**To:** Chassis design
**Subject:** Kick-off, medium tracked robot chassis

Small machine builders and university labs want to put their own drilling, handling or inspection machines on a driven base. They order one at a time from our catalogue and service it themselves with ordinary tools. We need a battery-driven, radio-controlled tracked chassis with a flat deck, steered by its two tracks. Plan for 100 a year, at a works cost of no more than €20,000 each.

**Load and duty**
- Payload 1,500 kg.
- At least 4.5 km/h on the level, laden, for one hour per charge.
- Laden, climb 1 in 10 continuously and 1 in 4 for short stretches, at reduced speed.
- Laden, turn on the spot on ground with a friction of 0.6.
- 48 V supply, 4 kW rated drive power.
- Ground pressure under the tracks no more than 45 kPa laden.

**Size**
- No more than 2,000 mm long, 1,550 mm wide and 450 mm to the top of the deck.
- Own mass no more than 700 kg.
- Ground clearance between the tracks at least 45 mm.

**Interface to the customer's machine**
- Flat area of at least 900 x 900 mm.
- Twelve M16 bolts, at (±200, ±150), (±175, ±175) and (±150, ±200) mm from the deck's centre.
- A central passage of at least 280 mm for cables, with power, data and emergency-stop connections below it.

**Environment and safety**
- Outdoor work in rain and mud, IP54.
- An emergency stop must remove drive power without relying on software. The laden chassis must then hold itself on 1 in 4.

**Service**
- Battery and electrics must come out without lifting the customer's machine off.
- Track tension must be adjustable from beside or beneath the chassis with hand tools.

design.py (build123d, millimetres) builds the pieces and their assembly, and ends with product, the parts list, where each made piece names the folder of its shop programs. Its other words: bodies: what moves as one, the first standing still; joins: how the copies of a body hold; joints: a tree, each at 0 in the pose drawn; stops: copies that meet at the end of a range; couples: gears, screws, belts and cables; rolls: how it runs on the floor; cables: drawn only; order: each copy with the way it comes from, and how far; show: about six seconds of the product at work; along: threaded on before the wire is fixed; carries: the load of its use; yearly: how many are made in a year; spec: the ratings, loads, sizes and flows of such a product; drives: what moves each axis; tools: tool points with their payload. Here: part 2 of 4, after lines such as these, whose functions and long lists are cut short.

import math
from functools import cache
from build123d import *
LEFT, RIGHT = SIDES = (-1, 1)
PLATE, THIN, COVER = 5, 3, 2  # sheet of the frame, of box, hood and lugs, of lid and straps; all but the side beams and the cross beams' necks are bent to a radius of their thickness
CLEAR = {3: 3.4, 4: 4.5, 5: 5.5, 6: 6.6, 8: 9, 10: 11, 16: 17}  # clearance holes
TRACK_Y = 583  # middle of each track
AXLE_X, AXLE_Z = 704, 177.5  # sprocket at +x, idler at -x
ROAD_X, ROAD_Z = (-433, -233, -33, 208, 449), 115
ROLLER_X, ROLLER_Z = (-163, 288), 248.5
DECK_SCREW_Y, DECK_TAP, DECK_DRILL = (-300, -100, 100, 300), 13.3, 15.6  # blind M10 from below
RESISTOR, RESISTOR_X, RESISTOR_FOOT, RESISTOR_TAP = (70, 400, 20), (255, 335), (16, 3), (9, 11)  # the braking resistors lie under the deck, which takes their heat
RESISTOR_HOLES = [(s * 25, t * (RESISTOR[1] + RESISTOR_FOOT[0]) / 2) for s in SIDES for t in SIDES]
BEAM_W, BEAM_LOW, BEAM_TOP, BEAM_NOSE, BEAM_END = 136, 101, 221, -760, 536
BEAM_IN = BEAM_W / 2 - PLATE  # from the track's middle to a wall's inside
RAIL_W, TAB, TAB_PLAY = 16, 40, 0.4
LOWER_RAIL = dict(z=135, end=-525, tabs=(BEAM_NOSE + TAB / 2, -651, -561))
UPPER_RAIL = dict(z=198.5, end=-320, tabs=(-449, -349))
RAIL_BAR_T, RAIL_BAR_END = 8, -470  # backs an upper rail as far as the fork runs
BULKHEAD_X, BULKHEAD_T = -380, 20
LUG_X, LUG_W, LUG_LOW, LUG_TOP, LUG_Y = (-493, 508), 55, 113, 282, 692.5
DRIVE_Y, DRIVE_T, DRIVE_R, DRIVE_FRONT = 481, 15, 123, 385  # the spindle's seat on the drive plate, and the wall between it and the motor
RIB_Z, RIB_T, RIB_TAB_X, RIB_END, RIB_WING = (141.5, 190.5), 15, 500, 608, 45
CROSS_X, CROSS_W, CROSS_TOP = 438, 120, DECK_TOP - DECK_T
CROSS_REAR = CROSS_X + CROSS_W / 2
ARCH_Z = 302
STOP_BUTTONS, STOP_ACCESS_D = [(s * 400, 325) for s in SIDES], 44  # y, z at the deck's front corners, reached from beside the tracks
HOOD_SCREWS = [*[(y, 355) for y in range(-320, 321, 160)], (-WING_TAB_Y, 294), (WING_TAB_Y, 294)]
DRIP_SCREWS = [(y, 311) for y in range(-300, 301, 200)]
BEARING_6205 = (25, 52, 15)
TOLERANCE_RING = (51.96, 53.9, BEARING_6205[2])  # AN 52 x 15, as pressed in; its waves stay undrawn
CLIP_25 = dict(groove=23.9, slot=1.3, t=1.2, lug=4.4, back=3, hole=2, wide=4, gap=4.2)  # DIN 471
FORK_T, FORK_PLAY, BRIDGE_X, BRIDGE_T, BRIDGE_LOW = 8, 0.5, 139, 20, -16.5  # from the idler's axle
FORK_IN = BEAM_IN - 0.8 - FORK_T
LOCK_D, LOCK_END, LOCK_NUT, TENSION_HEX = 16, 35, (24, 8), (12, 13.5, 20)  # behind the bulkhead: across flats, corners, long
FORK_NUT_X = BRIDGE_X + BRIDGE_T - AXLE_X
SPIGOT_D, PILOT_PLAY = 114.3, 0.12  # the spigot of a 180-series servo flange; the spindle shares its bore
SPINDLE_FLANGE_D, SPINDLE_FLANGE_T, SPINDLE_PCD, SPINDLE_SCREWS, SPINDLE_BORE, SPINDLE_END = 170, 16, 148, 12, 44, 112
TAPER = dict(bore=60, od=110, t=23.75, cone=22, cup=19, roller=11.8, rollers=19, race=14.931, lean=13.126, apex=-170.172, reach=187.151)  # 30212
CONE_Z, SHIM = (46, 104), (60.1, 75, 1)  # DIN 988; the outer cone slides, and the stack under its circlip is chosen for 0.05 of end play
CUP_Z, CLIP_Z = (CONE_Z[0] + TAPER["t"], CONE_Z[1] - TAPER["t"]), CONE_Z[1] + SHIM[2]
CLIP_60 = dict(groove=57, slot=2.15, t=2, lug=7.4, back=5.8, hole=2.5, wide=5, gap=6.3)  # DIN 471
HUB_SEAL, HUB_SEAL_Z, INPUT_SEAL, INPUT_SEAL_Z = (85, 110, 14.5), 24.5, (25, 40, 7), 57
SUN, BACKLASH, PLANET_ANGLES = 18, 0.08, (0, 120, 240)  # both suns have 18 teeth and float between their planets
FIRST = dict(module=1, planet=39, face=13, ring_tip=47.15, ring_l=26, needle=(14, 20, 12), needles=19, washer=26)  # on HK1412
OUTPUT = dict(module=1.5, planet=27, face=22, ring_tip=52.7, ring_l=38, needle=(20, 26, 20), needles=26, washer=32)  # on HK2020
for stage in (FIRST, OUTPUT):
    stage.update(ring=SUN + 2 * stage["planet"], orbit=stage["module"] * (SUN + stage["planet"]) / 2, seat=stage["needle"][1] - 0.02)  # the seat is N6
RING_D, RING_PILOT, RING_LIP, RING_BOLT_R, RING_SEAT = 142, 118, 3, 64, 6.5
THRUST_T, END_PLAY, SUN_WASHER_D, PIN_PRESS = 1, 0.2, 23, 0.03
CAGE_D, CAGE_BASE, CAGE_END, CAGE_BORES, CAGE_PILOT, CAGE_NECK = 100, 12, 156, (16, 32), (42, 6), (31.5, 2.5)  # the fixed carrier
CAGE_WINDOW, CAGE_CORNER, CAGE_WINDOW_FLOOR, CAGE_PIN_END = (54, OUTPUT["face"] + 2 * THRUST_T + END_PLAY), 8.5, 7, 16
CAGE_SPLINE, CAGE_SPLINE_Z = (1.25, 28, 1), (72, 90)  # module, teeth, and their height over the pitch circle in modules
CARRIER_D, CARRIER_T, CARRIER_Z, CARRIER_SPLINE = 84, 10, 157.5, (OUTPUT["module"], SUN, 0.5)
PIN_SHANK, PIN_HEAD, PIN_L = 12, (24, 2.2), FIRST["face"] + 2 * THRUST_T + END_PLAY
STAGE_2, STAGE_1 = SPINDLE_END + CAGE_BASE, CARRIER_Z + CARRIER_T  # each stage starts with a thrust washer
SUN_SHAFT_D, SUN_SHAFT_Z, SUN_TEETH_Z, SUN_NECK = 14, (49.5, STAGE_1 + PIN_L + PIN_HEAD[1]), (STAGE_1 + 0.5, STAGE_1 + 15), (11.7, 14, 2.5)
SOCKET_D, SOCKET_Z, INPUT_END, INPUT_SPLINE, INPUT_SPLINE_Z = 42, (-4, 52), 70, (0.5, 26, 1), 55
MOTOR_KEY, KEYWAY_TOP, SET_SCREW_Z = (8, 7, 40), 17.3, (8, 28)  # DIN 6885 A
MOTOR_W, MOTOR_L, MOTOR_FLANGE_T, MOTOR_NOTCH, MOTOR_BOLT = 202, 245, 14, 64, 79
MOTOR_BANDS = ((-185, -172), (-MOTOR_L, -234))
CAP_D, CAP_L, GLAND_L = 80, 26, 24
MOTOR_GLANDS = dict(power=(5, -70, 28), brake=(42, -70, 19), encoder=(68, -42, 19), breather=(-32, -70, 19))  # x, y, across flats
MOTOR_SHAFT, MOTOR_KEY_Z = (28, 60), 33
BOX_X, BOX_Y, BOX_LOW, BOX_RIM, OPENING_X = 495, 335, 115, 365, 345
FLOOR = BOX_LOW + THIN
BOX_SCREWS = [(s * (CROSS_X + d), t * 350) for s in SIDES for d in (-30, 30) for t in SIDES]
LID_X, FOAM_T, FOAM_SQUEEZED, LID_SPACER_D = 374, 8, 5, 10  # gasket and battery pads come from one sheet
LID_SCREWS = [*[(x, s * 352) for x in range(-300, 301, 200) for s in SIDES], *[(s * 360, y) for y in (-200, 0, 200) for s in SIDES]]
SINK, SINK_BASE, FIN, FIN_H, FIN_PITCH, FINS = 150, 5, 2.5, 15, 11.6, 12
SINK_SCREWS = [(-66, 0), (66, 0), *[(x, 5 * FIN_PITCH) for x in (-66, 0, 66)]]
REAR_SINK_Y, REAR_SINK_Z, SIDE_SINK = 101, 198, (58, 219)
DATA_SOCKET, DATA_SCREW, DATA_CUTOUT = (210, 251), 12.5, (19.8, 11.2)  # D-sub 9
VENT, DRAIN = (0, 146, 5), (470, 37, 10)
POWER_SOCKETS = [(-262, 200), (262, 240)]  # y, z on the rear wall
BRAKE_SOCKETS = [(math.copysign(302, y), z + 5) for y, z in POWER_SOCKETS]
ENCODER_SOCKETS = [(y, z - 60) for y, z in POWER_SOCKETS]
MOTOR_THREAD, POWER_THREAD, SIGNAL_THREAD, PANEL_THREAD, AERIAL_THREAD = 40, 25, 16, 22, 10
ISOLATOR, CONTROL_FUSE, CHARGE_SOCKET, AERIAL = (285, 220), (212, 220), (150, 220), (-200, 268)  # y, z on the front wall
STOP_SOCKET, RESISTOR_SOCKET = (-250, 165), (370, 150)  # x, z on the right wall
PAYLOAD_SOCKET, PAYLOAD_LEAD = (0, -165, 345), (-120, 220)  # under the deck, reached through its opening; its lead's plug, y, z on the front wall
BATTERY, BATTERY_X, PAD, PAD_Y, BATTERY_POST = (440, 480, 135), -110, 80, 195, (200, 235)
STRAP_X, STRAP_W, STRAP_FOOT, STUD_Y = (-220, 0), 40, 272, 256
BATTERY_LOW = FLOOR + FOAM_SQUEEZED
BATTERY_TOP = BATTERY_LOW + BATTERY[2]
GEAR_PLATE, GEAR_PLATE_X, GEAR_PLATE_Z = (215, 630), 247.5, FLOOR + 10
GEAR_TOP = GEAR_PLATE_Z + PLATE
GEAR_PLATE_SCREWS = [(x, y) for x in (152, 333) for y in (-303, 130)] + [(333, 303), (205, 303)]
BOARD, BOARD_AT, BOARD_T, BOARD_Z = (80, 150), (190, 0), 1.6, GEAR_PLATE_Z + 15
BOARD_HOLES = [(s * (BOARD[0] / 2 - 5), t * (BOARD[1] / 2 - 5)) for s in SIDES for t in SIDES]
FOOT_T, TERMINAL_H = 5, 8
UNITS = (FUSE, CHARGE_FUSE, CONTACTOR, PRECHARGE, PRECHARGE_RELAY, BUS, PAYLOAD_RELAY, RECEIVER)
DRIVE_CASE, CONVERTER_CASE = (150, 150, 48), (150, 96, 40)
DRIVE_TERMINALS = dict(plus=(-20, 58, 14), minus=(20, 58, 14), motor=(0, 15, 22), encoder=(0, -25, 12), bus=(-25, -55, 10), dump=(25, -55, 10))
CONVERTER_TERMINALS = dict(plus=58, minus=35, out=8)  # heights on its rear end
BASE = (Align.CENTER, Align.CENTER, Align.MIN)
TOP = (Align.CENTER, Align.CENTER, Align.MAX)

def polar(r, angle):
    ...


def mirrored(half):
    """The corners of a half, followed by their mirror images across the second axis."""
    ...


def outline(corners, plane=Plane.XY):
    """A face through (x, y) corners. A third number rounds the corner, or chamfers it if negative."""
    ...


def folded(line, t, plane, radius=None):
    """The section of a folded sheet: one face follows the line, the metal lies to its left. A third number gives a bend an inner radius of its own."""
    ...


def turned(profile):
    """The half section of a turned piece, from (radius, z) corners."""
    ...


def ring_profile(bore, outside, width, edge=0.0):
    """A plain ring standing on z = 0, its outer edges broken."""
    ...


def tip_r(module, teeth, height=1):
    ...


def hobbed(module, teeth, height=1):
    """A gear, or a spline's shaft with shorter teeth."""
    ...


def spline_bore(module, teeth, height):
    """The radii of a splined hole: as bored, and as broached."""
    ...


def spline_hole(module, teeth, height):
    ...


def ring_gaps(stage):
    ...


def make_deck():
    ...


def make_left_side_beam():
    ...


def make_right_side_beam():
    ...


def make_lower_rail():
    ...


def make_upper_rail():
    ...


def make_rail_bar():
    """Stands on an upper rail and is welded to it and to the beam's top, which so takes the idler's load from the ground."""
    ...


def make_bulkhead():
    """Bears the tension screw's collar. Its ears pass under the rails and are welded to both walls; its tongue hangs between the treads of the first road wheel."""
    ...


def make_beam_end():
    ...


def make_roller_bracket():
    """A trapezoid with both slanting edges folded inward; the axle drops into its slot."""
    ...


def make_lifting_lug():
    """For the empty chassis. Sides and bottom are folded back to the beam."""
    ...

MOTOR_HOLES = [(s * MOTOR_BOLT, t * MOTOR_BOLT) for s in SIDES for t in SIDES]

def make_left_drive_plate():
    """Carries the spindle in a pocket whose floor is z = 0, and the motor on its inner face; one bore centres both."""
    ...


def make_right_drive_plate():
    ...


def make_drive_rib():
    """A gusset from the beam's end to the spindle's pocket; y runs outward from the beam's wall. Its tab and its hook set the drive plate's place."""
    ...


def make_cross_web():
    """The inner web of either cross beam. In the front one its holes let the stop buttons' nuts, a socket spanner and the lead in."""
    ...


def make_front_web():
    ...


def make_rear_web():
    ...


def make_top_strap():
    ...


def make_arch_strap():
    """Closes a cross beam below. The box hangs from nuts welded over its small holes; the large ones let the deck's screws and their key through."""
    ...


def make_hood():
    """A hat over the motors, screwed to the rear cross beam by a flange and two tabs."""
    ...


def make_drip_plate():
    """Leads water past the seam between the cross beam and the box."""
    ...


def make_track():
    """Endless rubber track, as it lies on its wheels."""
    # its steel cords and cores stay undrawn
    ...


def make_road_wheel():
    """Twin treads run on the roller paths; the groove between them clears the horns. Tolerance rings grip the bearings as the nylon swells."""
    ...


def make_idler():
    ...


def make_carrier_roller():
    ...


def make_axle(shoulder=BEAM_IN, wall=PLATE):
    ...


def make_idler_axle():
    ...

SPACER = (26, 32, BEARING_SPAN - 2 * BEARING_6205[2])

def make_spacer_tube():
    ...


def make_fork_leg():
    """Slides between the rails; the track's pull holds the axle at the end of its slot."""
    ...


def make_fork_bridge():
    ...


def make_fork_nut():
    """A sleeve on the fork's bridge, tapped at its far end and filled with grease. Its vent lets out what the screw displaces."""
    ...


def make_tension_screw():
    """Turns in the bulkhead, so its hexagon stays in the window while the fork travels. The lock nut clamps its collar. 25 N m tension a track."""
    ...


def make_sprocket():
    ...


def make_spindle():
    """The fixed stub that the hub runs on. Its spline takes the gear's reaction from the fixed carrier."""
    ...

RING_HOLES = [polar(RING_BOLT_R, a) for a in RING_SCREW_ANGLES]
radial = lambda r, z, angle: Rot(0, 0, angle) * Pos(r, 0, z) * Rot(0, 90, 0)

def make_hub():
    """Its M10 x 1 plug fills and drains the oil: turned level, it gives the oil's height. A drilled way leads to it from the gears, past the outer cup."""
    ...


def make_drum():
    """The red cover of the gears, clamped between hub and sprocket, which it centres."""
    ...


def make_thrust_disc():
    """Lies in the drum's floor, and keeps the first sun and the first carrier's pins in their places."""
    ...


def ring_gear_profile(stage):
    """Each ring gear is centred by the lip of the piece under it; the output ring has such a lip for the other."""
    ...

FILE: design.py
def make_ring_gear(stage=FIRST):
    """Twelve screws of grade 12.9 clamp both ring gears to the hub, for 1500 N m."""
    with BuildPart() as ring:
        revolve(turned(ring_gear_profile(stage)), Axis.Z)
        extrude(ring_gaps(stage), stage["ring_l"] + RING_LIP, mode=Mode.SUBTRACT)
        with Locations(*[(*spot, stage["ring_l"]) for spot in RING_HOLES]):
            CounterBoreHole(CLEAR[6] / 2, 5.5, RING_SEAT) if stage is FIRST else Hole(CLEAR[6] / 2)
    return ring.part


def make_output_ring_gear():
    return make_ring_gear(OUTPUT)


def make_pinion(module, teeth, bore, width):
    with BuildPart() as pinion:
        extrude(hobbed(module, teeth), width)
        Hole(bore / 2)
        chamfer([e for e in pinion.edges().filter_by(GeomType.CIRCLE) if abs(e.radius - bore / 2) < 0.01], 0.6)
    return pinion.part


planet_sizes = lambda stage: (stage["module"], stage["planet"], stage["seat"], stage["face"])
SECOND_SUN = (OUTPUT["module"], SUN, SUN_SHAFT_D + 0.5, STAGE_1 - STAGE_2 - 2 * THRUST_T)
SECOND_SUN_STEP = CARRIER_Z - STAGE_2 - THRUST_T


def make_planet():
    return make_pinion(*planet_sizes(FIRST))


def make_output_planet():
    return make_pinion(*planet_sizes(OUTPUT))


def make_second_sun():
    """Its teeth run on into the first carrier as a spline; their step is the carrier's shoulder."""
    with BuildPart() as sun:
        add(make_pinion(*SECOND_SUN))
        with Locations((0, 0, SECOND_SUN_STEP)):
            add(make_ring(2 * tip_r(*CARRIER_SPLINE), CARRIER_D, CARRIER_T), mode=Mode.SUBTRACT)
    return sun.part


FIRST_SUN_PROFILE = [(0, SUN_SHAFT_Z[0]), (SUN_SHAFT_D / 2, SUN_SHAFT_Z[0], -1.2), (SUN_SHAFT_D / 2, SUN_TEETH_Z[0], 0.6), *[(tip_r(FIRST["module"], SUN), z) for z in SUN_TEETH_Z],
                     (SUN_SHAFT_D / 2, SUN_TEETH_Z[1], 0.6), (SUN_SHAFT_D / 2, SUN_SHAFT_Z[1], -0.6), (0, SUN_SHAFT_Z[1])]


def make_first_sun():
    """In one piece with its shaft, which swings in the input shaft's spline and so takes up what the motor is out of line."""
    with BuildPart() as sun:
        revolve(turned(FIRST_SUN_PROFILE), Axis.Z)
        with BuildSketch(Plane.XZ):  # the neck that the hob runs out into
            with Locations((SUN_NECK[0] / 2, INPUT_END - SUN_NECK[2])):
                SlotOverall(SUN_NECK[1] + SUN_NECK[2], 2 * SUN_NECK[2], rotation=90, align=(Align.MIN, Align.MAX))
        revolve(axis=Axis.Z, mode=Mode.SUBTRACT)
        for teeth, (low, high) in (((FIRST["module"], SUN), SUN_TEETH_Z), (INPUT_SPLINE, (SUN_SHAFT_Z[0], INPUT_END))):
            with BuildSketch(Plane.XY.offset(low)):
                Circle(SUN_SHAFT_D)
                add(hobbed(*teeth[:2], 1.2), mode=Mode.SUBTRACT)
            extrude(amount=high - low, mode=Mode.SUBTRACT)
    return sun.part


pin_holes = lambda stage: [polar(stage["orbit"], a) for a in PLANET_ANGLES]
FIRST_CARRIER_PROFILE = ring_profile(2 * spline_bore(*CARRIER_SPLINE)[0], CARRIER_D, CARRIER_T, 0.5)


def make_first_carrier():
    with BuildPart() as carrier:
        revolve(turned(FIRST_CARRIER_PROFILE), Axis.Z)
        extrude(spline_hole(*CARRIER_SPLINE), CARRIER_T, mode=Mode.SUBTRACT)
        with Locations(*pin_holes(FIRST)):
            Hole(PIN_SHANK / 2)
    return carrier.part


CAGE_PILOT_R, CAGE_PILOT_Z = CAGE_PILOT[0] / 2 + 0.02, SPINDLE_END - CAGE_PILOT[1]  # pressed in
CAGE_PROFILE = [(CAGE_BORES[0] / 2, CAGE_SPLINE_Z[0]), (tip_r(*CAGE_SPLINE), CAGE_SPLINE_Z[0], -1), (tip_r(*CAGE_SPLINE), CAGE_SPLINE_Z[1]), (CAGE_NECK[0] / 2, CAGE_SPLINE_Z[1], CAGE_NECK[1]),
                (CAGE_NECK[0] / 2, CAGE_PILOT_Z, CAGE_NECK[1]), (CAGE_PILOT_R, CAGE_PILOT_Z, -0.5), (CAGE_PILOT_R, SPINDLE_END), (CAGE_D / 2, SPINDLE_END, -0.5), (CAGE_D / 2, CAGE_END, -0.5),
                (CAGE_BORES[1] / 2, CAGE_END), (CAGE_BORES[1] / 2, STAGE_2), (CAGE_BORES[0] / 2, STAGE_2)]


def make_fixed_carrier():
    """A cage that holds each output pin at both ends. Its pilot centres it in the spindle, its spline keeps it from turning, and the thrust disc shuts it in through the second sun."""
    with BuildPart() as carrier:
        revolve(turned(CAGE_PROFILE), Axis.Z)
        with BuildSketch(Plane.XY.offset(CAGE_SPLINE_Z[0])):
            Circle(CAGE_D / 2)
            add(hobbed(*CAGE_SPLINE[:2]), mode=Mode.SUBTRACT)
        extrude(amount=CAGE_SPLINE_Z[1] + CAGE_NECK[1] - CAGE_SPLINE_Z[0], mode=Mode.SUBTRACT)
        with BuildSketch(*[Plane(radial(CAGE_WINDOW_FLOOR, STAGE_2 + CAGE_WINDOW[1] / 2, a)) for a in PLANET_ANGLES]):
            RectangleRounded(*CAGE_WINDOW[::-1], CAGE_CORNER)
        extrude(amount=CAGE_D / 2, mode=Mode.SUBTRACT)
        with Locations(*[Pos(*spot, SPINDLE_END) * Rot(180, 0, 0) for spot in pin_holes(OUTPUT)]):
            CounterBoreHole(CAGE_PIN_END / 2, OUTPUT["needle"][0] / 2, CAGE_BASE + 1)
    return carrier.part


PIN_PROFILE = [(0, 0.5 - CARRIER_T), ((PIN_SHANK + PIN_PRESS) / 2, 0.5 - CARRIER_T, -0.6), ((PIN_SHANK + PIN_PRESS) / 2, 0), (FIRST["needle"][0] / 2, 0, -0.3), (FIRST["needle"][0] / 2, PIN_L, 0.5),
               (PIN_HEAD[0] / 2, PIN_L), (PIN_HEAD[0] / 2, PIN_L + PIN_HEAD[1], -0.4), (0, PIN_L + PIN_HEAD[1])]
OUTPUT_PIN_R, OUTPUT_PIN_STEP, OUTPUT_PIN_END = OUTPUT["needle"][0] / 2 - 0.005, CAGE_WINDOW[1] - 0.5, CAGE_END - STAGE_2 - 0.5
OUTPUT_PIN_PROFILE = [(0, -CAGE_BASE), (OUTPUT_PIN_R, -CAGE_BASE, -0.5), (OUTPUT_PIN_R, OUTPUT_PIN_STEP, -0.3), ((CAGE_PIN_END + PIN_PRESS) / 2, OUTPUT_PIN_STEP, 0.5),
                      ((CAGE_PIN_END + PIN_PRESS) / 2, OUTPUT_PIN_END, -0.6), (0, OUTPUT_PIN_END)]


def make_planet_pin():
    """Pressed into the first carrier up to its shoulder; its head keeps planet and washers on."""
    with BuildPart() as pin:
        revolve(turned(PIN_PROFILE), Axis.Z)
    return pin.part


def make_output_pin():
    """Its thin end is pressed into the cage's outer cheek; the spindle's end shuts it in."""
    with BuildPart() as pin:
        revolve(turned(OUTPUT_PIN_PROFILE), Axis.Z)
    return pin.part


def make_bronze_washer(shaft, outside):
    with BuildPart() as washer:
        revolve(turned(ring_profile(shaft + 0.3, outside, THRUST_T)), Axis.Z)
    return washer.part


def make_thrust_washer():
    return make_bronze_washer(FIRST["needle"][0], FIRST["washer"])


def make_output_washer():
    return make_bronze_washer(OUTPUT["needle"][0], OUTPUT["washer"])


def make_sun_washer():
    """Lies between the second sun and the cage's base."""
    return make_bronze_washer(SUN_SHAFT_D, SUN_WASHER_D)


SOCKET_R, SOCKET_FLOOR, MOTOR_KEY_FLOOR = MOTOR_SHAFT[0] / 2 + 0.015, MOTOR_SHAFT[1] - DRIVE_T, 10
KEYWAY_RELIEF, SPLINE_RELIEF = (18, SOCKET_FLOOR - 5), (8.5, SUN_SHAFT_Z[0] - 0.5)  # radius and lower z of the grooves that take the broaches' chips
INPUT_PROFILE = [(0, SOCKET_FLOOR), (KEYWAY_RELIEF[0], SOCKET_FLOOR), KEYWAY_RELIEF, (SOCKET_R, KEYWAY_RELIEF[1]), (SOCKET_R, SOCKET_Z[0], -1), (SOCKET_D / 2, SOCKET_Z[0], -0.5),
                 (SOCKET_D / 2, SOCKET_Z[1], -1), (INPUT_SEAL[0] / 2, SOCKET_Z[1], 1), (INPUT_SEAL[0] / 2, INPUT_END - 3), (INPUT_SEAL[0] / 2 - 1.2, INPUT_END),
                 (spline_bore(*INPUT_SPLINE)[0], INPUT_END, -1), (spline_bore(*INPUT_SPLINE)[0], INPUT_SPLINE_Z), (SPLINE_RELIEF[0], INPUT_SPLINE_Z), SPLINE_RELIEF, (0, SPLINE_RELIEF[1])]


def make_input_shaft():
    """Rides on the motor's shaft alone. Its keyway is closed outside, so the key is shut in; two set screws draw it tight. Its nose carries the seal and the first sun's spline."""
    with BuildPart() as shaft:
        revolve(turned(INPUT_PROFILE), Axis.Z)
        with Locations((0, 0, SOCKET_Z[0])):
            Box(KEYWAY_TOP, MOTOR_KEY[0], KEYWAY_RELIEF[1] - SOCKET_Z[0], align=(Align.MIN, Align.CENTER, Align.MIN), mode=Mode.SUBTRACT)
        extrude(Pos(0, 0, SPLINE_RELIEF[1]) * spline_hole(*INPUT_SPLINE), INPUT_END - SPLINE_RELIEF[1], mode=Mode.SUBTRACT)
        with Locations(*[radial(SOCKET_D / 2, z, 180) for z in SET_SCREW_Z]):
            Hole(6 / 2, SOCKET_D / 2)
    return shaft.part


# ======================================================================== Box
CLINCH_HOLE, STANDOFF_3 = 6.4, 4.2  # what the self-clinching parts press into
STUDS = [(x, s * STUD_Y) for x in STRAP_X for s in SIDES]
RIM_NUTS, WALL_NUTS = [p for p in LID_SCREWS if abs(p[1]) > BOX_Y], [p for p in LID_SCREWS if p[0] > OPENING_X]


def holes(spots, plane):
    """Round holes, given as (x, y, diameter)."""
    with BuildSketch(plane) as face:
        for x, y, d in spots:
            with Locations((x, y)):
                Circle(d / 2)
    return face.sketch


def sink_holes(x, z):
    return [(x + u, z + v, CLEAR[4]) for u, v in SINK_SCREWS]


def make_tray():
    """Floor, sides and hanging flanges of the green box. Studs are welded to its floor, so that only the drain passes through."""
    rim = ARCH_Z - THIN
    with BuildPart() as tray:
        extrude(folded(mirrored([(-BOX_RIM, rim), (-BOX_Y, rim), (-BOX_Y, BOX_LOW)]), THIN, Plane.YZ), BOX_X, both=True)
        extrude(holes([*[(*p, CLEAR[8]) for p in BOX_SCREWS], *[(*p, CLINCH_HOLE) for p in RIM_NUTS]], Plane.XY.offset(rim)), THIN, mode=Mode.SUBTRACT)
        extrude(holes([DRAIN], Plane.XY.offset(BOX_LOW)), THIN, mode=Mode.SUBTRACT)
        extrude(holes(sink_holes(-SIDE_SINK[0], SIDE_SINK[1]), Plane((0, -BOX_Y, 0), (-1, 0, 0), (0, 1, 0))), THIN, mode=Mode.SUBTRACT)
        extrude(holes([(*STOP_SOCKET, SIGNAL_THREAD + 0.4), (*RESISTOR_SOCKET, POWER_THREAD + 0.4)], Plane.XZ.offset(-BOX_Y)), THIN, mode=Mode.SUBTRACT)
    return tray.part


def make_end_wall(openings):
    """Welded into the tray; its top is folded inward to carry the lid."""
    inside, face = BOX_Y - THIN, Plane.YZ.offset(BOX_X - THIN)
    with BuildPart() as wall:
        extrude(folded([(BOX_X, FLOOR), (BOX_X, ARCH_Z), (OPENING_X, ARCH_Z)], THIN, Plane.XZ), inside, both=True)
        chamfer(wall.edges().filter_by(Axis.X).group_by(Axis.Z)[0], 2)
        extrude(holes([(*p, CLINCH_HOLE) for p in WALL_NUTS], Plane.XY.offset(ARCH_Z)), -THIN, mode=Mode.SUBTRACT)
        extrude(holes(openings, face), THIN, mode=Mode.SUBTRACT)
    return wall.part


DATA_SCREWS = [(DATA_SOCKET[0] + s * DATA_SCREW, DATA_SOCKET[1]) for s in SIDES]


def make_rear_wall():
    sockets = [*[(*p, MOTOR_THREAD + 0.4) for p in POWER_SOCKETS], *[(*p, SIGNAL_THREAD + 0.4) for p in BRAKE_SOCKETS + ENCODER_SOCKETS]]
    with BuildPart() as wall:
        add(make_end_wall([*sink_holes(-REAR_SINK_Y, REAR_SINK_Z), *sink_holes(REAR_SINK_Y, REAR_SINK_Z), *sockets, VENT, *[(*p, 3) for p in DATA_SCREWS]]))
        with BuildSketch(Plane.YZ.offset(BOX_X)):
            with Locations(DATA_SOCKET):
                RectangleRounded(*DATA_CUTOUT, 2.5)
        extrude(amount=-THIN, mode=Mode.SUBTRACT)
    return wall.part


def make_front_wall():
    """Stands turned by half a turn. The 22.4 holes are those of IEC 60947-5-1 controls."""
    fittings = ((ISOLATOR, PANEL_THREAD), (CONTROL_FUSE, PANEL_THREAD), (CHARGE_SOCKET, POWER_THREAD), (PAYLOAD_LEAD, POWER_THREAD), (AERIAL, AERIAL_THREAD))
    return make_end_wall([(-y, z, d + 0.4) for (y, z), d in fittings])


def make_lid():
    with BuildPart() as lid:
        with BuildSketch():
            RectangleRounded(2 * LID_X, 2 * BOX_RIM, 6)
        extrude(amount=COVER)
        extrude(holes([(*p, CLEAR[5]) for p in LID_SCREWS], Plane.XY), COVER, mode=Mode.SUBTRACT)
    return lid.part


def make_lid_gasket():
    """Closed-cell foam, drawn as cut; the lid squeezes it until it meets the steel spacers in its holes."""
    with BuildPart() as gasket:
        with BuildSketch():
            RectangleRounded(2 * LID_X, 2 * BOX_RIM, 6)
            RectangleRounded(2 * OPENING_X + 2, 2 * (BOX_Y + THIN + 1), 6, mode=Mode.SUBTRACT)
            with Locations(*LID_SCREWS):
                Circle(LID_SPACER_D / 2 + 0.25, mode=Mode.SUBTRACT)
        extrude(amount=FOAM_T)
    return gasket.part


def sink_section():
    """(height on the wall, distance from it) round the finned profile."""
    fins = []
    for y in [((FINS - 1) / 2 - k) * FIN_PITCH for k in range(FINS)]:
        fins += [(y + FIN / 2, SINK_BASE), (y + FIN / 2 - 0.3, SINK_BASE + FIN_H), (y - FIN / 2 + 0.3, SINK_BASE + FIN_H), (y - FIN / 2, SINK_BASE)]
    return [(-SINK / 2, 0), (SINK / 2, 0), (SINK / 2, SINK_BASE), *fins, (-SINK / 2, SINK_BASE)]


def make_heat_sink():
    with BuildPart() as sink:
        extrude(outline(sink_section(), Plane.YZ), SINK / 2, both=True)
        with Locations(*SINK_SCREWS):
            Hole(CLEAR[4] / 2)
    return sink.part


def make_battery_strap():
    """Lies in a channel of the battery's case and draws it down on the pads."""
    side, top = BATTERY[1] / 2 + 1, BATTERY_TOP - COVER - FLOOR
    with BuildPart() as strap:
        extrude(folded(mirrored([(-STRAP_FOOT, 0), (-side, 0), (-side, top)]), COVER, Plane.YZ), STRAP_W / 2, both=True)
        with Locations((0, -STUD_Y), (0, STUD_Y)):
            Hole(8 / 2)
    return strap.part


def make_battery_pad():
    """Drawn as cut; the straps squeeze it beside their studs, where the floor is stiff."""
    with BuildPart() as pad:
        with BuildSketch():
            RectangleRounded(PAD, PAD, 8)
        extrude(amount=FOAM_T)
    return pad.part


UNIT_SCREWS = [(u["at"][0], u["at"][1] + s * u["span"] / 2) for u in UNITS for s in SIDES]
BOARD_POSTS = [(BOARD_AT[0] + x, BOARD_AT[1] + y) for x, y in BOARD_HOLES]


def make_gear_plate():
    """Carries the switchgear and the control board."""
    with BuildPart() as plate:
        with BuildSketch():
            with Locations((GEAR_PLATE_X, 0)):
                RectangleRounded(*GEAR_PLATE, 8)
        extrude(amount=PLATE)
        extrude(holes([*[(*p, CLEAR[5]) for p in GEAR_PLATE_SCREWS], *[(*p, 4) for p in UNIT_SCREWS], *[(*p, STANDOFF_3) for p in BOARD_POSTS]], Plane.XY), PLATE, mode=Mode.SUBTRACT)
    return plate.part


def make_control_board():
    with BuildPart() as board:
        with BuildSketch():
            Rectangle(*BOARD)
            with Locations(*BOARD_HOLES):
                Circle(3.2 / 2, mode=Mode.SUBTRACT)
        extrude(amount=BOARD_T)
    return board.part


# ======================================================================== Bought units
STATOR_Z, MOTOR_BRAKE_Z, ENCODER_Z = (-150, -40), (-230, -190), (-266, -249)


def motor_section(width, ribbed):
    """Square, with its corners notched for the flange's screws."""
    half, n = width / 2, MOTOR_NOTCH
    grooves = [(22, 26, 1), (30, 34, 1), (38, 42, 1), (49, 56, 4)] if ribbed else []
    side = [c for a, b, deep in grooves for c in ((half, a), (half - deep, a), (half - deep, b), (half, b))] + [(half, n, -2)]
    quarter = [*side, (n, n, 14), *[(y, x, *edge) for x, y, *edge in reversed(side)]]
    return [(c * x - s * y, s * x + c * y, *edge) for c, s in ((1, 0), (0, 1), (-1, 0), (0, -1)) for x, y, *edge in quarter]


def make_motor_case():
    with BuildPart() as case:
        with BuildSketch():
            Rectangle(MOTOR_W, MOTOR_W)
            Circle(DRIVE_R + 2, mode=Mode.INTERSECT)
            with Locations(*MOTOR_HOLES):
                Circle(CLEAR[10] / 2, mode=Mode.SUBTRACT)
        extrude(amount=-MOTOR_FLANGE_T)
        extrude(outline(motor_section(MOTOR_W - 2, True), Plane.XY.offset(-MOTOR_L)), MOTOR_L - MOTOR_FLANGE_T)
        for low, high in MOTOR_BANDS:
            extrude(outline(motor_section(MOTOR_W, False), Plane.XY.offset(low)), high - low)
        revolve(turned([(0, 0), (SPIGOT_D / 2 - 0.02, 0), (SPIGOT_D / 2 - 0.02, 3.2, -0.5), (0, 3.2)]), Axis.Z)
        revolve(turned([(0, -MOTOR_L), (CAP_D / 2, -MOTOR_L), (CAP_D / 2, -MOTOR_L - CAP_L, 3), (0, -MOTOR_L - CAP_L)]), Axis.Z)
        with Locations((0, 0, -MOTOR_L)), PolarLocations(CAP_D / 2 + 2, 4, 45):  # the encoder cap's ears and screws
            Cylinder(5.5, 5, align=TOP)
            Cylinder(2.8, 9, align=TOP)
        for x, y, flats in MOTOR_GLANDS.values():  # each has a hexagon at its foot, a neck and a domed cap nut
            for low, high in ((0, 0.25), (0.35, 0.75)):
                with BuildSketch(Plane.XY.offset(-MOTOR_L - low * GLAND_L)):
                    with Locations((x, y)):
                        RegularPolygon(flats / 2, 6, major_radius=False)
                extrude(amount=(low - high) * GLAND_L)
            with Locations((x, y, -MOTOR_L - GLAND_L)):
                Cylinder(flats * 0.33, GLAND_L, align=BASE)
                Cone(flats * 0.33, flats * 0.48, GLAND_L * 0.25, align=BASE)
        room = [(0, 4), (15.05, 4), (15.05, -22), (80, -22), (80, MOTOR_BANDS[0][1]), (15.05, MOTOR_BANDS[0][1]), (15.05, MOTOR_BANDS[0][0]), (72, MOTOR_BANDS[0][0]), (72, MOTOR_BANDS[1][1]),
                (8, MOTOR_BANDS[1][1]), (8, ENCODER_Z[1]), (36, ENCODER_Z[1]), (36, ENCODER_Z[0] - 2), (0, ENCODER_Z[0] - 2)]
        revolve(turned(room), Axis.Z, mode=Mode.SUBTRACT)
    return case.part


def make_motor_stator():
    low, high = STATOR_Z
    with BuildPart() as stator:
        revolve(turned([(50, low), (55, low), (55, low - 16, 6), (74, low - 16, 6), (74, low), (80, low), (80, high), (74, high), (74, high + 14, 6), (55, high + 14, 6), (55, high), (50, high)]), Axis.Z)
    return stator.part


def make_motor_rotor():
    r, (low, high) = MOTOR_SHAFT[0] / 2, STATOR_Z
    with BuildPart() as rotor:
        revolve(turned([(0, MOTOR_SHAFT[1]), (r, MOTOR_SHAFT[1], -1), (r, 0), (15, 0), (15, -22.1), (20, -22.1), (20, high), (49, high), (49, low), (20, low), (20, MOTOR_BANDS[0][1] + 0.1),
                        (15, MOTOR_BANDS[0][1] + 0.1), (15, MOTOR_BRAKE_Z[0]), (5, MOTOR_BRAKE_Z[0]), (5, ENCODER_Z[0] + 2), (0, ENCODER_Z[0] + 2)]), Axis.Z)
        with BuildSketch(Plane.YZ.offset(MOTOR_KEY_FLOOR)):
            with Locations((0, MOTOR_KEY_Z)):
                SlotOverall(MOTOR_KEY[2], MOTOR_KEY[0], rotation=90)
        extrude(amount=r, mode=Mode.SUBTRACT)
    return rotor.part


def make_motor_brake():
    """Spring-applied: friction disc and armature at the end shield, the release coil behind."""
    low, high = MOTOR_BRAKE_Z[0], MOTOR_BANDS[0][0]
    with BuildPart() as brake:
        revolve(turned([(15.1, high), (66, high), (66, high - 6), (58, high - 6), (58, high - 12), (66, high - 12), (66, low, -2), (22, low), (22, high - 12), (15.1, high - 12)]), Axis.Z)
    return brake.part


def make_motor_encoder():
    with BuildPart() as encoder:
        revolve(turned([(5.05, ENCODER_Z[1]), (24, ENCODER_Z[1]), (24, ENCODER_Z[0], -1.5), (5.05, ENCODER_Z[0])]), Axis.Z)
    return encoder.part


def make_battery():
    with BuildPart() as battery:
        Box(*BATTERY, align=BASE)
        fillet(battery.edges().filter_by(Axis.X).group_by(Axis.Z)[-1], 10)
        with Locations(*[(x - BATTERY_X, 0, BATTERY[2]) for x in STRAP_X]):
            Box(STRAP_W + 1, BATTERY[1], COVER, align=TOP, mode=Mode.SUBTRACT)
        extrude(holes([(s * BATTERY_POST[0], BATTERY_POST[1] - BATTERY_LOW, 18) for s in SIDES], Plane.YZ.offset(BATTERY[0] / 2)), TERMINAL_H)
    return battery.part


def make_unit(unit):
    """A body on a foot with two holes, its terminals on top."""
    width, length, height = unit["body"]
    with BuildPart() as body:
        with BuildSketch():
            RectangleRounded(min(width, 30), unit["span"] + 12, 4)
            with Locations((0, -unit["span"] / 2), (0, unit["span"] / 2)):
                Circle(CLEAR[4] / 2, mode=Mode.SUBTRACT)
        extrude(amount=FOOT_T)
        with BuildSketch():
            Circle(width / 2) if width == length else RectangleRounded(width, length, 3)
        extrude(amount=height)
        extrude(holes(unit["terminals"].values(), Plane.XY.offset(height)), TERMINAL_H)
    return body.part


GLAND_Z = 12


def make_braking_resistor():
    """Lies flat on z = 0, with a foot at each end; its lead leaves by a gland at -y."""
    width, length, height = RESISTOR
    with BuildPart() as resistor:
        Box(*RESISTOR, align=BASE)
        chamfer(resistor.edges().filter_by(Axis.Y).group_by(Axis.Z)[-1], 3)
        Box(width, length + 2 * RESISTOR_FOOT[0], RESISTOR_FOOT[1], align=BASE)
        with Locations(*RESISTOR_HOLES):
            Hole(CLEAR[5] / 2)
        extrude(holes([(0, GLAND_Z, 14)], Plane.XZ.offset(length / 2)), RESISTOR_FOOT[0])
    return resistor.part


def make_cooled_case(size, middle):
    """The case of a drive or converter; its base is tapped for the heat sink's screws."""
    with BuildPart() as case:
        with Locations((0, middle)):
            Box(*size, align=BASE)
        chamfer(case.edges().group_by(Axis.Z)[-1], 3)
        with Locations(*SINK_SCREWS):
            Cylinder(4 / 2, 10, align=BASE, mode=Mode.SUBTRACT)
    return case.part

def make_servo_drive():
    with BuildPart() as drive:
        add(make_cooled_case(DRIVE_CASE, 0))
        extrude(holes(DRIVE_TERMINALS.values(), Plane.XY.offset(DRIVE_CASE[2])), TERMINAL_H)
    return drive.part


def make_converter():
    with BuildPart() as converter:
        add(make_cooled_case(CONVERTER_CASE, 24))
        extrude(holes([(y, CONVERTER_CASE[2] / 2, 10) for y in CONVERTER_TERMINALS.values()], Plane.YZ.offset(-CONVERTER_CASE[0] / 2)), -TERMINAL_H)
    return converter.part


# Panel fittings: z = 0 is the wall's outside; a nut on the thread behind holds each
NOSE_L, BARREL_L, PLUG_L = 12, 24, 42


def make_fitting(thread, outside, length=BARREL_L):
    with BuildPart() as fitting:
        revolve(turned([(0, -length), (thread / 2, -length, -0.8), (thread / 2, 0), *outside, (0, outside[-1][1])]), Axis.Z)
    return fitting.part


def make_socket(thread):
    """Keyed circular socket; the plug's coupling nut screws onto its nose."""
    return make_fitting(thread, [(thread / 2 + 3.5, 0), (thread / 2 + 3.5, 3), (thread / 2, 3), (thread / 2, 3 + NOSE_L, -0.8)])


def make_plug(thread):
    r = thread / 2
    with BuildPart() as plug:
        revolve(turned([(r, 4), (r + 3, 4, -0.6), (r + 3, 20, -0.6), (r + 1, 20), (r + 1, 32), (r - 3, PLUG_L), (0, PLUG_L), (0, 3 + NOSE_L), (r, 3 + NOSE_L)]), Axis.Z)
    return plug.part


def make_capped_socket():
    return make_fitting(POWER_THREAD, [(17, 0), (17, 3), (15, 3), (15, 7, 2)])


STOP_COLLAR, STOP_BARREL, STOP_DEPTH = 29.5, 13, 47


def make_stop_button():
    return make_fitting(PANEL_THREAD, [(STOP_COLLAR / 2, 0), (STOP_COLLAR / 2, 11, 1.2), (9, 11), (9, 20), (20, 20, 1.5), (20, 39, 9.5)], STOP_BARREL)


def make_stop_contacts():
    """Sealed onto the button's barrel, and slim enough to pass its hole and nut."""
    with BuildPart() as contacts:
        revolve(turned([(0, -STOP_DEPTH), (PANEL_THREAD / 2 - 1.5, -STOP_DEPTH, -1.5), (PANEL_THREAD / 2 - 1.5, -STOP_BARREL), (0, -STOP_BARREL)]), Axis.Z)
    return contacts.part


ISOLATOR_L, ISOLATOR_POSTS = 55, 17


def make_isolator():
    """Goes in from behind; its nut and its key's socket are outside."""
    with BuildPart() as isolator:
        revolve(turned([(0, -ISOLATOR_L), (29, -ISOLATOR_L, 3), (29, -THIN), (PANEL_THREAD / 2, -THIN), (PANEL_THREAD / 2, 18, -1), (0, 18)]), Axis.Z)
        extrude(holes([(s * ISOLATOR_POSTS, 0, 16) for s in SIDES], Plane.XY.offset(-ISOLATOR_L)), -TERMINAL_H)
        with Locations((0, 0, 18)):
            Box(5, 18, 14, align=BASE)
    return isolator.part


FUSE_HOLDER_L = 38


def make_control_fuse():
    """Its cap unscrews from outside."""
    return make_fitting(PANEL_THREAD, [(14, 0), (14, 3), (11, 3), (11, 22, 2)], FUSE_HOLDER_L)


def make_aerial():
    return make_fitting(AERIAL_THREAD, [(8, 0), (8, 6), (5, 10), (4, 38, 3)])


def make_data_socket():
    with BuildPart() as socket:
        with BuildSketch():
            RectangleRounded(31, 12.5, 2)
            with Locations((-DATA_SCREW, 0), (DATA_SCREW, 0)):
                Circle(3.2 / 2, mode=Mode.SUBTRACT)
        extrude(amount=1)
        for shell, length in (((16.3, 7.9), 7), ((19.3, 10.7), -10)):
            with BuildSketch():
                RectangleRounded(*shell, 2.5)
            extrude(amount=length)
    return socket.part


def make_drain_plug():
    r = DRAIN[2] / 2
    with BuildPart() as plug:
        revolve(turned([(0, -3), (r + 3, -3, 2), (r + 3, 0), (r, 0), (r, THIN), (r + 1.5, THIN), (r - 1, THIN + 3), (0, THIN + 3)]), Axis.Z)
    return plug.part


def make_lead_grommet():
    """Shuts a spanner's hole in the cross beam; its membrane grips the stop buttons' lead."""
    r = STOP_ACCESS_D / 2
    with BuildPart() as grommet:
        revolve(turned([(2.5, 1.5), (r - 4, 1.5), (r - 4, -3), (r - 1, -3), (r + 1.5, 0), (r, 0), (r, PLATE), (r + 3, PLATE), (r + 3, PLATE + 3, 2), (r - 4, PLATE + 3), (r - 4, 3.5), (2.5, 3.5)]), Axis.Z)
    return grommet.part


# ======================================================================== Standard parts
def hexagon(flats, height):
    """A nut's or bolt head's blank, chamfered at about 36 degrees."""
    r = flats / math.sqrt(3)
    drop = (r - flats / 2) * 0.8
    with BuildPart() as blank:
        with BuildSketch():
            RegularPolygon(r, 6)
        extrude(amount=height)
        revolve(turned([(0, 0), (flats / 2 - 0.05, 0), (r + 0.1, drop), (r + 0.1, height - drop), (flats / 2 - 0.05, height), (0, height)]), Axis.Z, mode=Mode.INTERSECT)
    return blank.part


def shank(d, length):
    return [(0, -length), (d / 2, -length, -min(0.6, 0.12 * d)), (d / 2, 0)]


def make_screw(d, length, head, key):
    with BuildPart() as screw:
        revolve(turned([*shank(d, length), *head, (0, head[-1][1])]), Axis.Z)
        with BuildSketch(Plane.XY.offset(head[-1][1])):
            RegularPolygon(key / 2, 6, major_radius=False)
        extrude(amount=-0.55 * head[-1][1], mode=Mode.SUBTRACT)
    return screw.part


def make_cap_screw(d, length):
    across, key = {3: (5.5, 2.5), 6: (10, 5), 8: (13, 6), 10: (16, 8)}[d]
    return make_screw(d, length, [(across / 2, 0), (across / 2, d, -d / 10)], key)


def make_button_screw(d, length):
    across, height, key = {4: (7.6, 2.2, 2.5), 5: (9.5, 2.75, 3)}[d]
    return make_screw(d, length, [(across / 2, 0), (across / 2, 0.15 * height), (0.45 * across, 0.4 * height), (0.62 * key, height)], key)


def make_nut(d, flats, height, collar=0.0):
    with BuildPart() as nut:
        add(hexagon(flats, height))
        if collar:
            with Locations((0, 0, height)):
                Cone(0.47 * flats, 0.4 * flats, collar, align=BASE)
        Hole(d / 2)
    return nut.part


def make_ring(bore, outside, width, edge=0.0):
    with BuildPart() as ring:
        revolve(turned(ring_profile(bore, outside, width, edge)), Axis.Z)
    return ring.part


def make_ball_bearing(bore, outside, width):
    """Inner and outer ring; balls and seals count to the outer."""
    parting = bore + 0.32 * (outside - bore)
    return make_ring(bore, parting, width), make_ring(parting + 0.2, outside, width, 0.3)


def make_taper_cup():
    slope, apex, width = math.tan(math.radians(TAPER["race"])), TAPER["apex"], TAPER["cup"]
    with BuildPart() as cup:
        revolve(turned([(0.04 - apex * slope, 0), (TAPER["od"] / 2, 0, 1.5), (TAPER["od"] / 2, width), (0.04 + (width - apex) * slope, width)]), Axis.Z)
    return cup.part


def make_taper_cone():
    """Inner ring and rollers; its back lies at the bearing's full width."""
    t, b, d, apex, lean = TAPER["t"], TAPER["cone"], TAPER["roller"], TAPER["apex"], TAPER["lean"]
    half, long, low, high = math.radians(TAPER["race"] - lean), 0.68 * b, t - 0.87 * b, t - 0.19 * b
    race = lambda z: (z - apex) * math.tan(math.radians(lean) - half) + 0.05
    with BuildPart() as cone:
        revolve(turned([(TAPER["bore"] / 2, t - b), (race(low) + 0.12 * d, t - b), (race(low) + 0.12 * d, low), (race(low) + 0.2, low), (race(high) + 0.2, high),
                        (race(high) + 0.35 * d, high), (race(high) + 0.35 * d, t), (TAPER["bore"] / 2, t, 2)]), Axis.Z)
        with Locations(*[Rot(0, 0, 360 * k / TAPER["rollers"]) * Pos(0, 0, apex) * Rot(0, lean, 0) * Pos(0, 0, TAPER["reach"]) for k in range(TAPER["rollers"])]):
            Cone((TAPER["reach"] - long / 2) * math.tan(half), (TAPER["reach"] + long / 2) * math.tan(half), long)
    return cone.part


def make_needle_cup(stage):
    bore, outside, width = stage["needle"]
    with BuildPart() as cup:
        Cylinder(outside / 2, width)
        fillet(cup.edges().filter_by(GeomType.CIRCLE), 0.8)
        Cylinder(outside / 2 - 1, width - 2, mode=Mode.SUBTRACT)
        Cylinder(bore / 2 + 0.4, width, mode=Mode.SUBTRACT)
    return lift(width / 2) * cup.part


def make_needles(stage):
    bore, _, width = stage["needle"]
    with BuildPart() as needles:
        Cylinder(bore / 2 + 1.5, width - 2.2)
        Cylinder(bore / 2 + 0.6, width, mode=Mode.SUBTRACT)
        with PolarLocations(bore / 2 + 1, stage["needles"]):
            Cylinder(0.99, width - 3.4)
    return lift(width / 2) * needles.part


def make_shaft_seal(shaft, outside, width):
    """Its air side lies on z = 0."""
    r, room = shaft / 2, (outside - shaft) / 2
    case = [(0.93, 0), (1, 0.1), (1, 0.9), (0.93, 1), (0.76, 1), (0.72, 0.95), (0.72, 0.28)]
    lip = [(0.3, 0.28), (0.25, 0.42), (0.4, 0.6), (0.4, 0.74), (0.3, 0.95), (0.23, 0.95), (0, 0.72), (0.205, 0.28), (0.22, 0)]
    with BuildPart() as seal:
        revolve(turned([*[(r + a * room, b * width) for a, b in case], *[(r + a * width, b * width) for a, b in lip]]), Axis.Z)
    return seal.part


def make_cassette_seal(shaft, outside, width):
    """Its case, with an oil lip and three dirt lips, and the hardened sleeve of its own that they run on. Its air side lies on z = 0."""
    # rim and lips are drawn as moulded, before they are squeezed; the rubber lining that grips the shaft stays undrawn
    r, rim, land, slinger = shaft / 2, outside / 2 + 0.15, shaft / 2 + 2, 1.2
    free = land - 1.1
    lips = [(land + 2.5, width), (free, width - 2), (land + 1.5, 10), (free, 7.5), (land + 1.5, 6.5), (free, 4), (land + 3, 3.5), (land + 5, slinger), (land + 5.5, 3.5)]
    with BuildPart() as case:
        revolve(turned([(rim - 1.5, 0), (rim, 0), (rim, width, -0.8), *lips, (rim - 1.5, 3.5)]), Axis.Z)
    with BuildPart() as sleeve:
        revolve(turned([(r, 0, -0.8), (rim - 2, 0), (rim - 2, slinger), (land, slinger), (land, width), (r, width)]), Axis.Z)
    return case.part, sleeve.part


def make_o_ring(bore, cord):
    with BuildPart() as ring:
        Torus((bore + cord) / 2, cord / 2)
    return ring.part


def make_circlip(clip):
    inner, across = clip["groove"] / 2, (clip["gap"] + clip["wide"]) / 2
    with BuildPart() as ring:
        with BuildSketch():
            with Locations((0, 0.2 * clip["back"])):
                Circle(inner + 0.8 * clip["back"])
            with Locations((-across, -0.6 * inner), (across, -0.6 * inner)):
                Rectangle(clip["wide"], inner + clip["lug"], align=(Align.CENTER, Align.MAX))
            Circle(inner + clip["lug"], mode=Mode.INTERSECT)
            Circle(inner, mode=Mode.SUBTRACT)
            Rectangle(clip["gap"], 2 * inner, align=(Align.CENTER, Align.MAX), mode=Mode.SUBTRACT)
            down = math.sqrt((inner + clip["lug"] - clip["hole"]) ** 2 - across**2)
            with Locations((-across, -down), (across, -down)):
                Circle(clip["hole"] / 2, mode=Mode.SUBTRACT)
        extrude(amount=clip["t"])
    return ring.part


def make_key(width, height, length):
    with BuildPart() as key:
        with BuildSketch():
            SlotOverall(length, width)
        extrude(amount=height)
        chamfer(key.faces().sort_by(Axis.Z)[0].edges() + key.faces().sort_by(Axis.Z)[-1].edges(), 0.3)
    return key.part


def make_headless(d, length, key):
    """A set screw or screw plug."""
    with BuildPart() as screw:
        revolve(turned([*shank(d, length), (0, 0)]), Axis.Z)
        with BuildSketch():
            RegularPolygon(key / 2, 6, major_radius=False)
        extrude(amount=-length / 2, mode=Mode.SUBTRACT)
    return screw.part


def make_weld_nut():
    with BuildPart() as nut:
        Box(14, 14, 6.4, align=BASE)
        Hole(8 / 2)
    return nut.part


def make_clinch_nut():
    with BuildPart() as nut:
        revolve(turned([(2.5, -0.9), (CLINCH_HOLE / 2, -0.9), (CLINCH_HOLE / 2, 0), (4.35, 0), (4.35, 2), (2.5, 2)]), Axis.Z)
    return nut.part


def make_stud():
    with BuildPart() as stud:
        revolve(turned([(0, 0), (3.75, 0), (3.75, 0.8), (3, 0.8), (3, 12, -0.6), (0, 12)]), Axis.Z)
    return stud.part


def make_tapped_stud():
    with BuildPart() as stud:
        revolve(turned([(0, 0), (4.25, 0), (4.25, 0.8), (3.55, 0.8), (3.55, 10), (2.5, 10), (2.5, 2.5), (0, 2.5)]), Axis.Z)
    return stud.part


# ======================================================================== Where the copies stand: left side first
ACROSS, ALONG, OVER = Rot(90, 0, 0), Location(Plane.YZ), Rot(180, 0, 0)
ENDS = (Location(), OVER)
FORWARD, REARWARD, UP, DOWN = (-1, 0, 0), (1, 0, 0), (0, 0, 1), (0, 0, -1)


def upright(at, way):
    """A place whose z points the given level way, with its y up."""
    return Location(Plane(at, Vector(UP).cross(Vector(way)), way))


def each(places, *inner):
    return [place * spot for place in places for spot in inner]


def at_height(spots, z, turn=Location()):
    return [Pos(x, y, z) * turn for x, y in spots]


def circle(r, angles, z, turn=Location()):
    return at_height([polar(r, a) for a in angles], z, turn)


def lift(z):
    return Pos(0, 0, z)


BEAMS = [Pos(0, s * TRACK_Y) for s in SIDES]
AXIS_LINES = each(BEAMS, lift(AXLE_Z))
WALLS = (Pos(0, -BEAM_IN) * OVER, Pos(0, BEAM_IN))
ROAD_WHEELS = each(BEAMS, *[Pos(x, 0, ROAD_Z) * ACROSS for x in ROAD_X])
ROLLERS = each(BEAMS, *[Pos(x, 0, ROLLER_Z) * ACROSS for x in ROLLER_X])
IDLERS = each(AXIS_LINES, Pos(-AXLE_X, 0) * ACROSS)
WHEELS = ROAD_WHEELS + ROLLERS + IDLERS
WHEEL_BEARINGS = each(each(WHEELS, *ENDS), lift(SPACER[2] / 2))
AXLE_WASHERS = each(each(ROAD_WHEELS + ROLLERS, *ENDS), lift(BEAM_W / 2)) + each(each(IDLERS, *ENDS), lift(FORK_IN + FORK_T))
TENSION_SCREWS = each(AXIS_LINES, Pos(BULKHEAD_X, 0) * ALONG)
RAIL_BARS = each(BEAMS, *[Pos(0, s * (BEAM_IN - RAIL_W + RAIL_BAR_T / 2)) * ACROSS for s in SIDES])
RIBS = [Pos(0, s * (TRACK_Y - BEAM_W / 2), z) * turn for s, turn in zip(SIDES, ENDS[::-1]) for z in RIB_Z]
RESISTORS = at_height([(x, 0) for x in RESISTOR_X], CROSS_TOP, OVER)
STOPS_AT = [upright((-CROSS_REAR, *spot), FORWARD) for spot in STOP_BUTTONS]

GEARS = [Pos(AXLE_X, s * DRIVE_Y, AXLE_Z) * Rot(-90 * s, 0, 0) for s in SIDES]
MOTORS, INPUTS = each(GEARS, lift(-DRIVE_T)), each(GEARS, Rot(0, 0, 180))
PINS, OUTPUT_PINS = each(GEARS, *at_height(pin_holes(FIRST), STAGE_1)), each(GEARS, *at_height(pin_holes(OUTPUT), STAGE_2))
TAPERS = each(GEARS, lift(CUP_Z[0]) * OVER, lift(CUP_Z[1]))
NEEDLES, OUTPUT_NEEDLES = [each(pins, lift(THRUST_T + (stage["face"] - stage["needle"][2]) / 2)) for pins, stage in ((PINS, FIRST), (OUTPUT_PINS, OUTPUT))]
MOTOR_WASHERS = each(MOTORS, *at_height(MOTOR_HOLES, -MOTOR_FLANGE_T, OVER))

FOAM_GIVES = (FOAM_T - FOAM_SQUEEZED) / 2  # on each face
LID_TOP = ARCH_Z + FOAM_SQUEEZED + COVER
SINKS = [*[upright((BOX_X, s * REAR_SINK_Y, REAR_SINK_Z), REARWARD) for s in SIDES], upright((SIDE_SINK[0], -BOX_Y, SIDE_SINK[1]), (0, -1, 0))]
COOLED = each(SINKS, lift(-THIN) * Rot(0, 180, 0))  # both drives, then the converter
on_rear = lambda spots: [upright((BOX_X, y, z), REARWARD) for y, z in spots]
on_front = lambda spot: upright((-BOX_X, *spot), FORWARD)
on_right = lambda spot: upright((spot[0], BOX_Y, spot[1]), (0, 1, 0))
POWER_AT, SIGNAL_AT = on_rear(POWER_SOCKETS), [*on_rear(BRAKE_SOCKETS + ENCODER_SOCKETS), on_right(STOP_SOCKET)]
RESISTOR_AT, LEAD_AT, PAYLOAD_AT = on_right(RESISTOR_SOCKET), on_front(PAYLOAD_LEAD), upright(PAYLOAD_SOCKET, (0, 1, 0))
BEHIND = lift(-THIN) * OVER
on_plate = lambda unit: Pos(*unit["at"], GEAR_TOP)

if __name__ == "__main__":
    lower_rail, upper_rail, rail_bar, bulkhead, beam_end = make_lower_rail(), make_upper_rail(), make_rail_bar(), make_bulkhead(), make_beam_end()
    bracket, lug, rib, web, top_strap, arch_strap = make_roller_bracket(), make_lifting_lug(), make_drive_rib(), make_cross_web(), make_top_strap(), make_arch_strap()
    track, road_wheel, roller, idler, axle, idler_axle = make_track(), make_road_wheel(), make_carrier_roller(), make_idler(), make_axle(), make_idler_axle()
    spacer, fork_leg, bridge, fork_nut, tension_screw, lock_nut = make_spacer_tube(), make_fork_leg(), make_fork_bridge(), make_fork_nut(), make_tension_screw(), make_nut(LOCK_D, *LOCK_NUT)
    (wheel_inner, wheel_outer), (hub_seal, seal_sleeve) = make_ball_bearing(*BEARING_6205), make_cassette_seal(*HUB_SEAL)
    axle_clip, axle_washer, axle_nut, hub_clip = make_circlip(CLIP_25), make_ring(17, 30, 3), make_nut(16, 24, 14.8, 4.8), make_circlip(CLIP_60)
    sprocket, spindle, hub, drum, thrust_disc, input_shaft = make_sprocket(), make_spindle(), make_hub(), make_drum(), make_thrust_disc(), make_input_shaft()
    first_sun, second_sun, sun_washer, first_carrier, fixed_carrier = make_first_sun(), make_second_sun(), make_sun_washer(), make_first_carrier(), make_fixed_carrier()
    ring_gear, planet, pin, thrust_washer, needle_cup, needles = make_ring_gear(), make_planet(), make_planet_pin(), make_thrust_washer(), make_needle_cup(FIRST), make_needles(FIRST)
    output_ring, output_planet, output_pin, output_washer = make_output_ring_gear(), make_output_planet(), make_output_pin(), make_output_washer()
    output_cup, output_needles, cup, cone = make_needle_cup(OUTPUT), make_needles(OUTPUT), make_taper_cup(), make_taper_cone()
    input_seal, o_ring, oil_plug, set_screw, motor_key = make_shaft_seal(*INPUT_SEAL), make_o_ring(139, 3), make_headless(10, 8, 5), make_headless(6, 6, 3), make_key(*MOTOR_KEY)
    case, stator, rotor, brake, encoder = make_motor_case(), make_motor_stator(), make_motor_rotor(), make_motor_brake(), make_motor_encoder()
    m6x70, m8x16, m8x20, m10x16, m10x30, m10x40, m3x6 = [make_cap_screw(*size) for size in ((6, 70), (8, 16), (8, 20), (10, 16), (10, 30), (10, 40), (3, 6))]
    m4x10, m4x16, m5x8, m5x10, m5x12 = [make_button_screw(*size) for size in ((4, 10), (4, 16), (5, 8), (5, 10), (5, 12))]
    motor_washer, strap_nut, stud, clinch_nut = make_ring(10.5, 20, 2), make_nut(6, 10, 5.2, 1.8), make_stud(), make_clinch_nut()
    tolerance_ring, shim, weld_nut, lid_spacer = make_ring(*TOLERANCE_RING), make_ring(*SHIM), make_weld_nut(), make_ring(5.3, LID_SPACER_D, FOAM_SQUEEZED)
    strap_washer, plate_post, board_post = make_ring(6.4, 12, 1.6), make_tapped_stud(), make_ring(3, STANDOFF_3, 15)
    sink, drive, strap, pad, capped_socket = make_heat_sink(), make_servo_drive(), make_battery_strap(), make_battery_pad(), make_capped_socket()
    motor_socket, motor_plug, signal_socket, signal_plug = make_socket(MOTOR_THREAD), make_plug(MOTOR_THREAD), make_socket(SIGNAL_THREAD), make_plug(SIGNAL_THREAD)
    motor_nut, power_nut, signal_nut, panel_nut = make_nut(MOTOR_THREAD, 46, 7), make_nut(POWER_THREAD, 30, 5), make_nut(SIGNAL_THREAD, 19, 4), make_nut(PANEL_THREAD, 27, 5)
    resistor, stop_button, stop_contacts = make_braking_resistor(), make_stop_button(), make_stop_contacts()

    assembly = Compound(children=[
        BEAMS[0] * make_left_side_beam(),  # Left side beam-1
        BEAMS[1] * make_right_side_beam(),  # Right side beam-1
        *[p * lower_rail for p in each(each(BEAMS, lift(LOWER_RAIL["z"])), *WALLS)],  # Lower rail
        *[p * upper_rail for p in each(each(BEAMS, lift(UPPER_RAIL["z"])), *WALLS)],  # Upper rail
        *[p * rail_bar for p in RAIL_BARS],  # Rail bar
        *[p * bulkhead for p in each(AXIS_LINES, Pos(BULKHEAD_X, 0) * ALONG)],  # Bulkhead
        *[p * beam_end for p in each(AXIS_LINES, Pos(BEAM_END - PLATE, 0) * ALONG)],  # Beam end
        *[p * bracket for p in each(BEAMS, *[upright((x, s * BEAM_W / 2, BEAM_TOP), (0, s, 0)) for x in ROLLER_X for s in SIDES])],  # Roller bracket
        *[upright((x, s * LUG_Y, 0), (0, s, 0)) * lug for s in SIDES for x in LUG_X],  # Lifting lug
        *[p * rib for p in RIBS],  # Drive rib
        GEARS[0] * make_left_drive_plate(),  # Left drive plate-1
        GEARS[1] * make_right_drive_plate(),  # Right drive plate-1
        Pos(-CROSS_REAR, 0) * ALONG * make_front_web(),  # Front web-1
        *[Pos(x, 0) * ALONG * web for x in (CROSS_W - CROSS_REAR - PLATE, CROSS_REAR - CROSS_W)],  # Cross web
        Pos(CROSS_REAR - PLATE, 0) * ALONG * make_rear_web(),  # Rear web-1
        *[Pos(s * CROSS_X, 0) * top_strap for s in SIDES],  # Top strap
        *[Pos(s * CROSS_X, 0) * arch_strap for s in SIDES],  # Arch strap
        *[p * weld_nut for p in at_height(BOX_SCREWS, ARCH_Z + PLATE)],  # Weld nut
        lift(CROSS_TOP) * make_deck(),  # Deck-1
        *[Pos(s * CROSS_X, y, CROSS_TOP - PLATE) * OVER * m10x16 for s in SIDES for y in DECK_SCREW_Y],  # Deck screw
        Location() * make_hood(),  # Hood-1
        Pos(CROSS_REAR, 0) * ALONG * make_drip_plate(),  # Drip plate-1
        *[Pos(CROSS_REAR + THIN, y, z) * ALONG * m5x8 for y, z in HOOD_SCREWS + DRIP_SCREWS],  # Hood screw

        *[p * track for p in each(AXIS_LINES, ACROSS)],  # Track
        *[p * road_wheel for p in ROAD_WHEELS],  # Road wheel
        *[p * roller for p in ROLLERS],  # Carrier roller
        *[p * idler for p in IDLERS],  # Idler
        *[p * axle for p in each(ROAD_WHEELS + ROLLERS, Rot(0, 0, 90))],  # Axle
        *[p * idler_axle for p in IDLERS],  # Idler axle
        *[p * wheel_inner for p in WHEEL_BEARINGS],  # Wheel bearing inner ring
        *[p * wheel_outer for p in WHEEL_BEARINGS],  # Wheel bearing outer ring
        *[p * tolerance_ring for p in WHEEL_BEARINGS[:2 * len(ROAD_WHEELS)]],  # Tolerance ring
        *[p * spacer for p in each(WHEELS, lift(-SPACER[2] / 2))],  # Spacer tube
        *[p * axle_clip for p in each(WHEEL_BEARINGS, lift(BEARING_6205[2]))],  # Axle circlip
        *[p * axle_washer for p in AXLE_WASHERS],  # Axle washer
        *[p * axle_nut for p in each(AXLE_WASHERS, lift(3))],  # Axle nut
        *[p * fork_leg for p in each(IDLERS, lift(FORK_IN + FORK_T / 2), lift(-FORK_IN - FORK_T / 2))],  # Fork leg
        *[p * bridge for p in each(AXIS_LINES, Pos(BRIDGE_X - AXLE_X, 0, BRIDGE_LOW) * ALONG)],  # Fork bridge
        *[p * fork_nut for p in each(AXIS_LINES, Pos(FORK_NUT_X, 0) * ALONG)],  # Fork nut
        *[p * tension_screw for p in TENSION_SCREWS],  # Tension screw
        *[p * axle_washer for p in each(TENSION_SCREWS, lift(BULKHEAD_T))],  # Lock nut washer
        *[p * lock_nut for p in each(TENSION_SCREWS, lift(BULKHEAD_T + 3))],  # Lock nut

        *[p * spindle for p in GEARS],  # Spindle
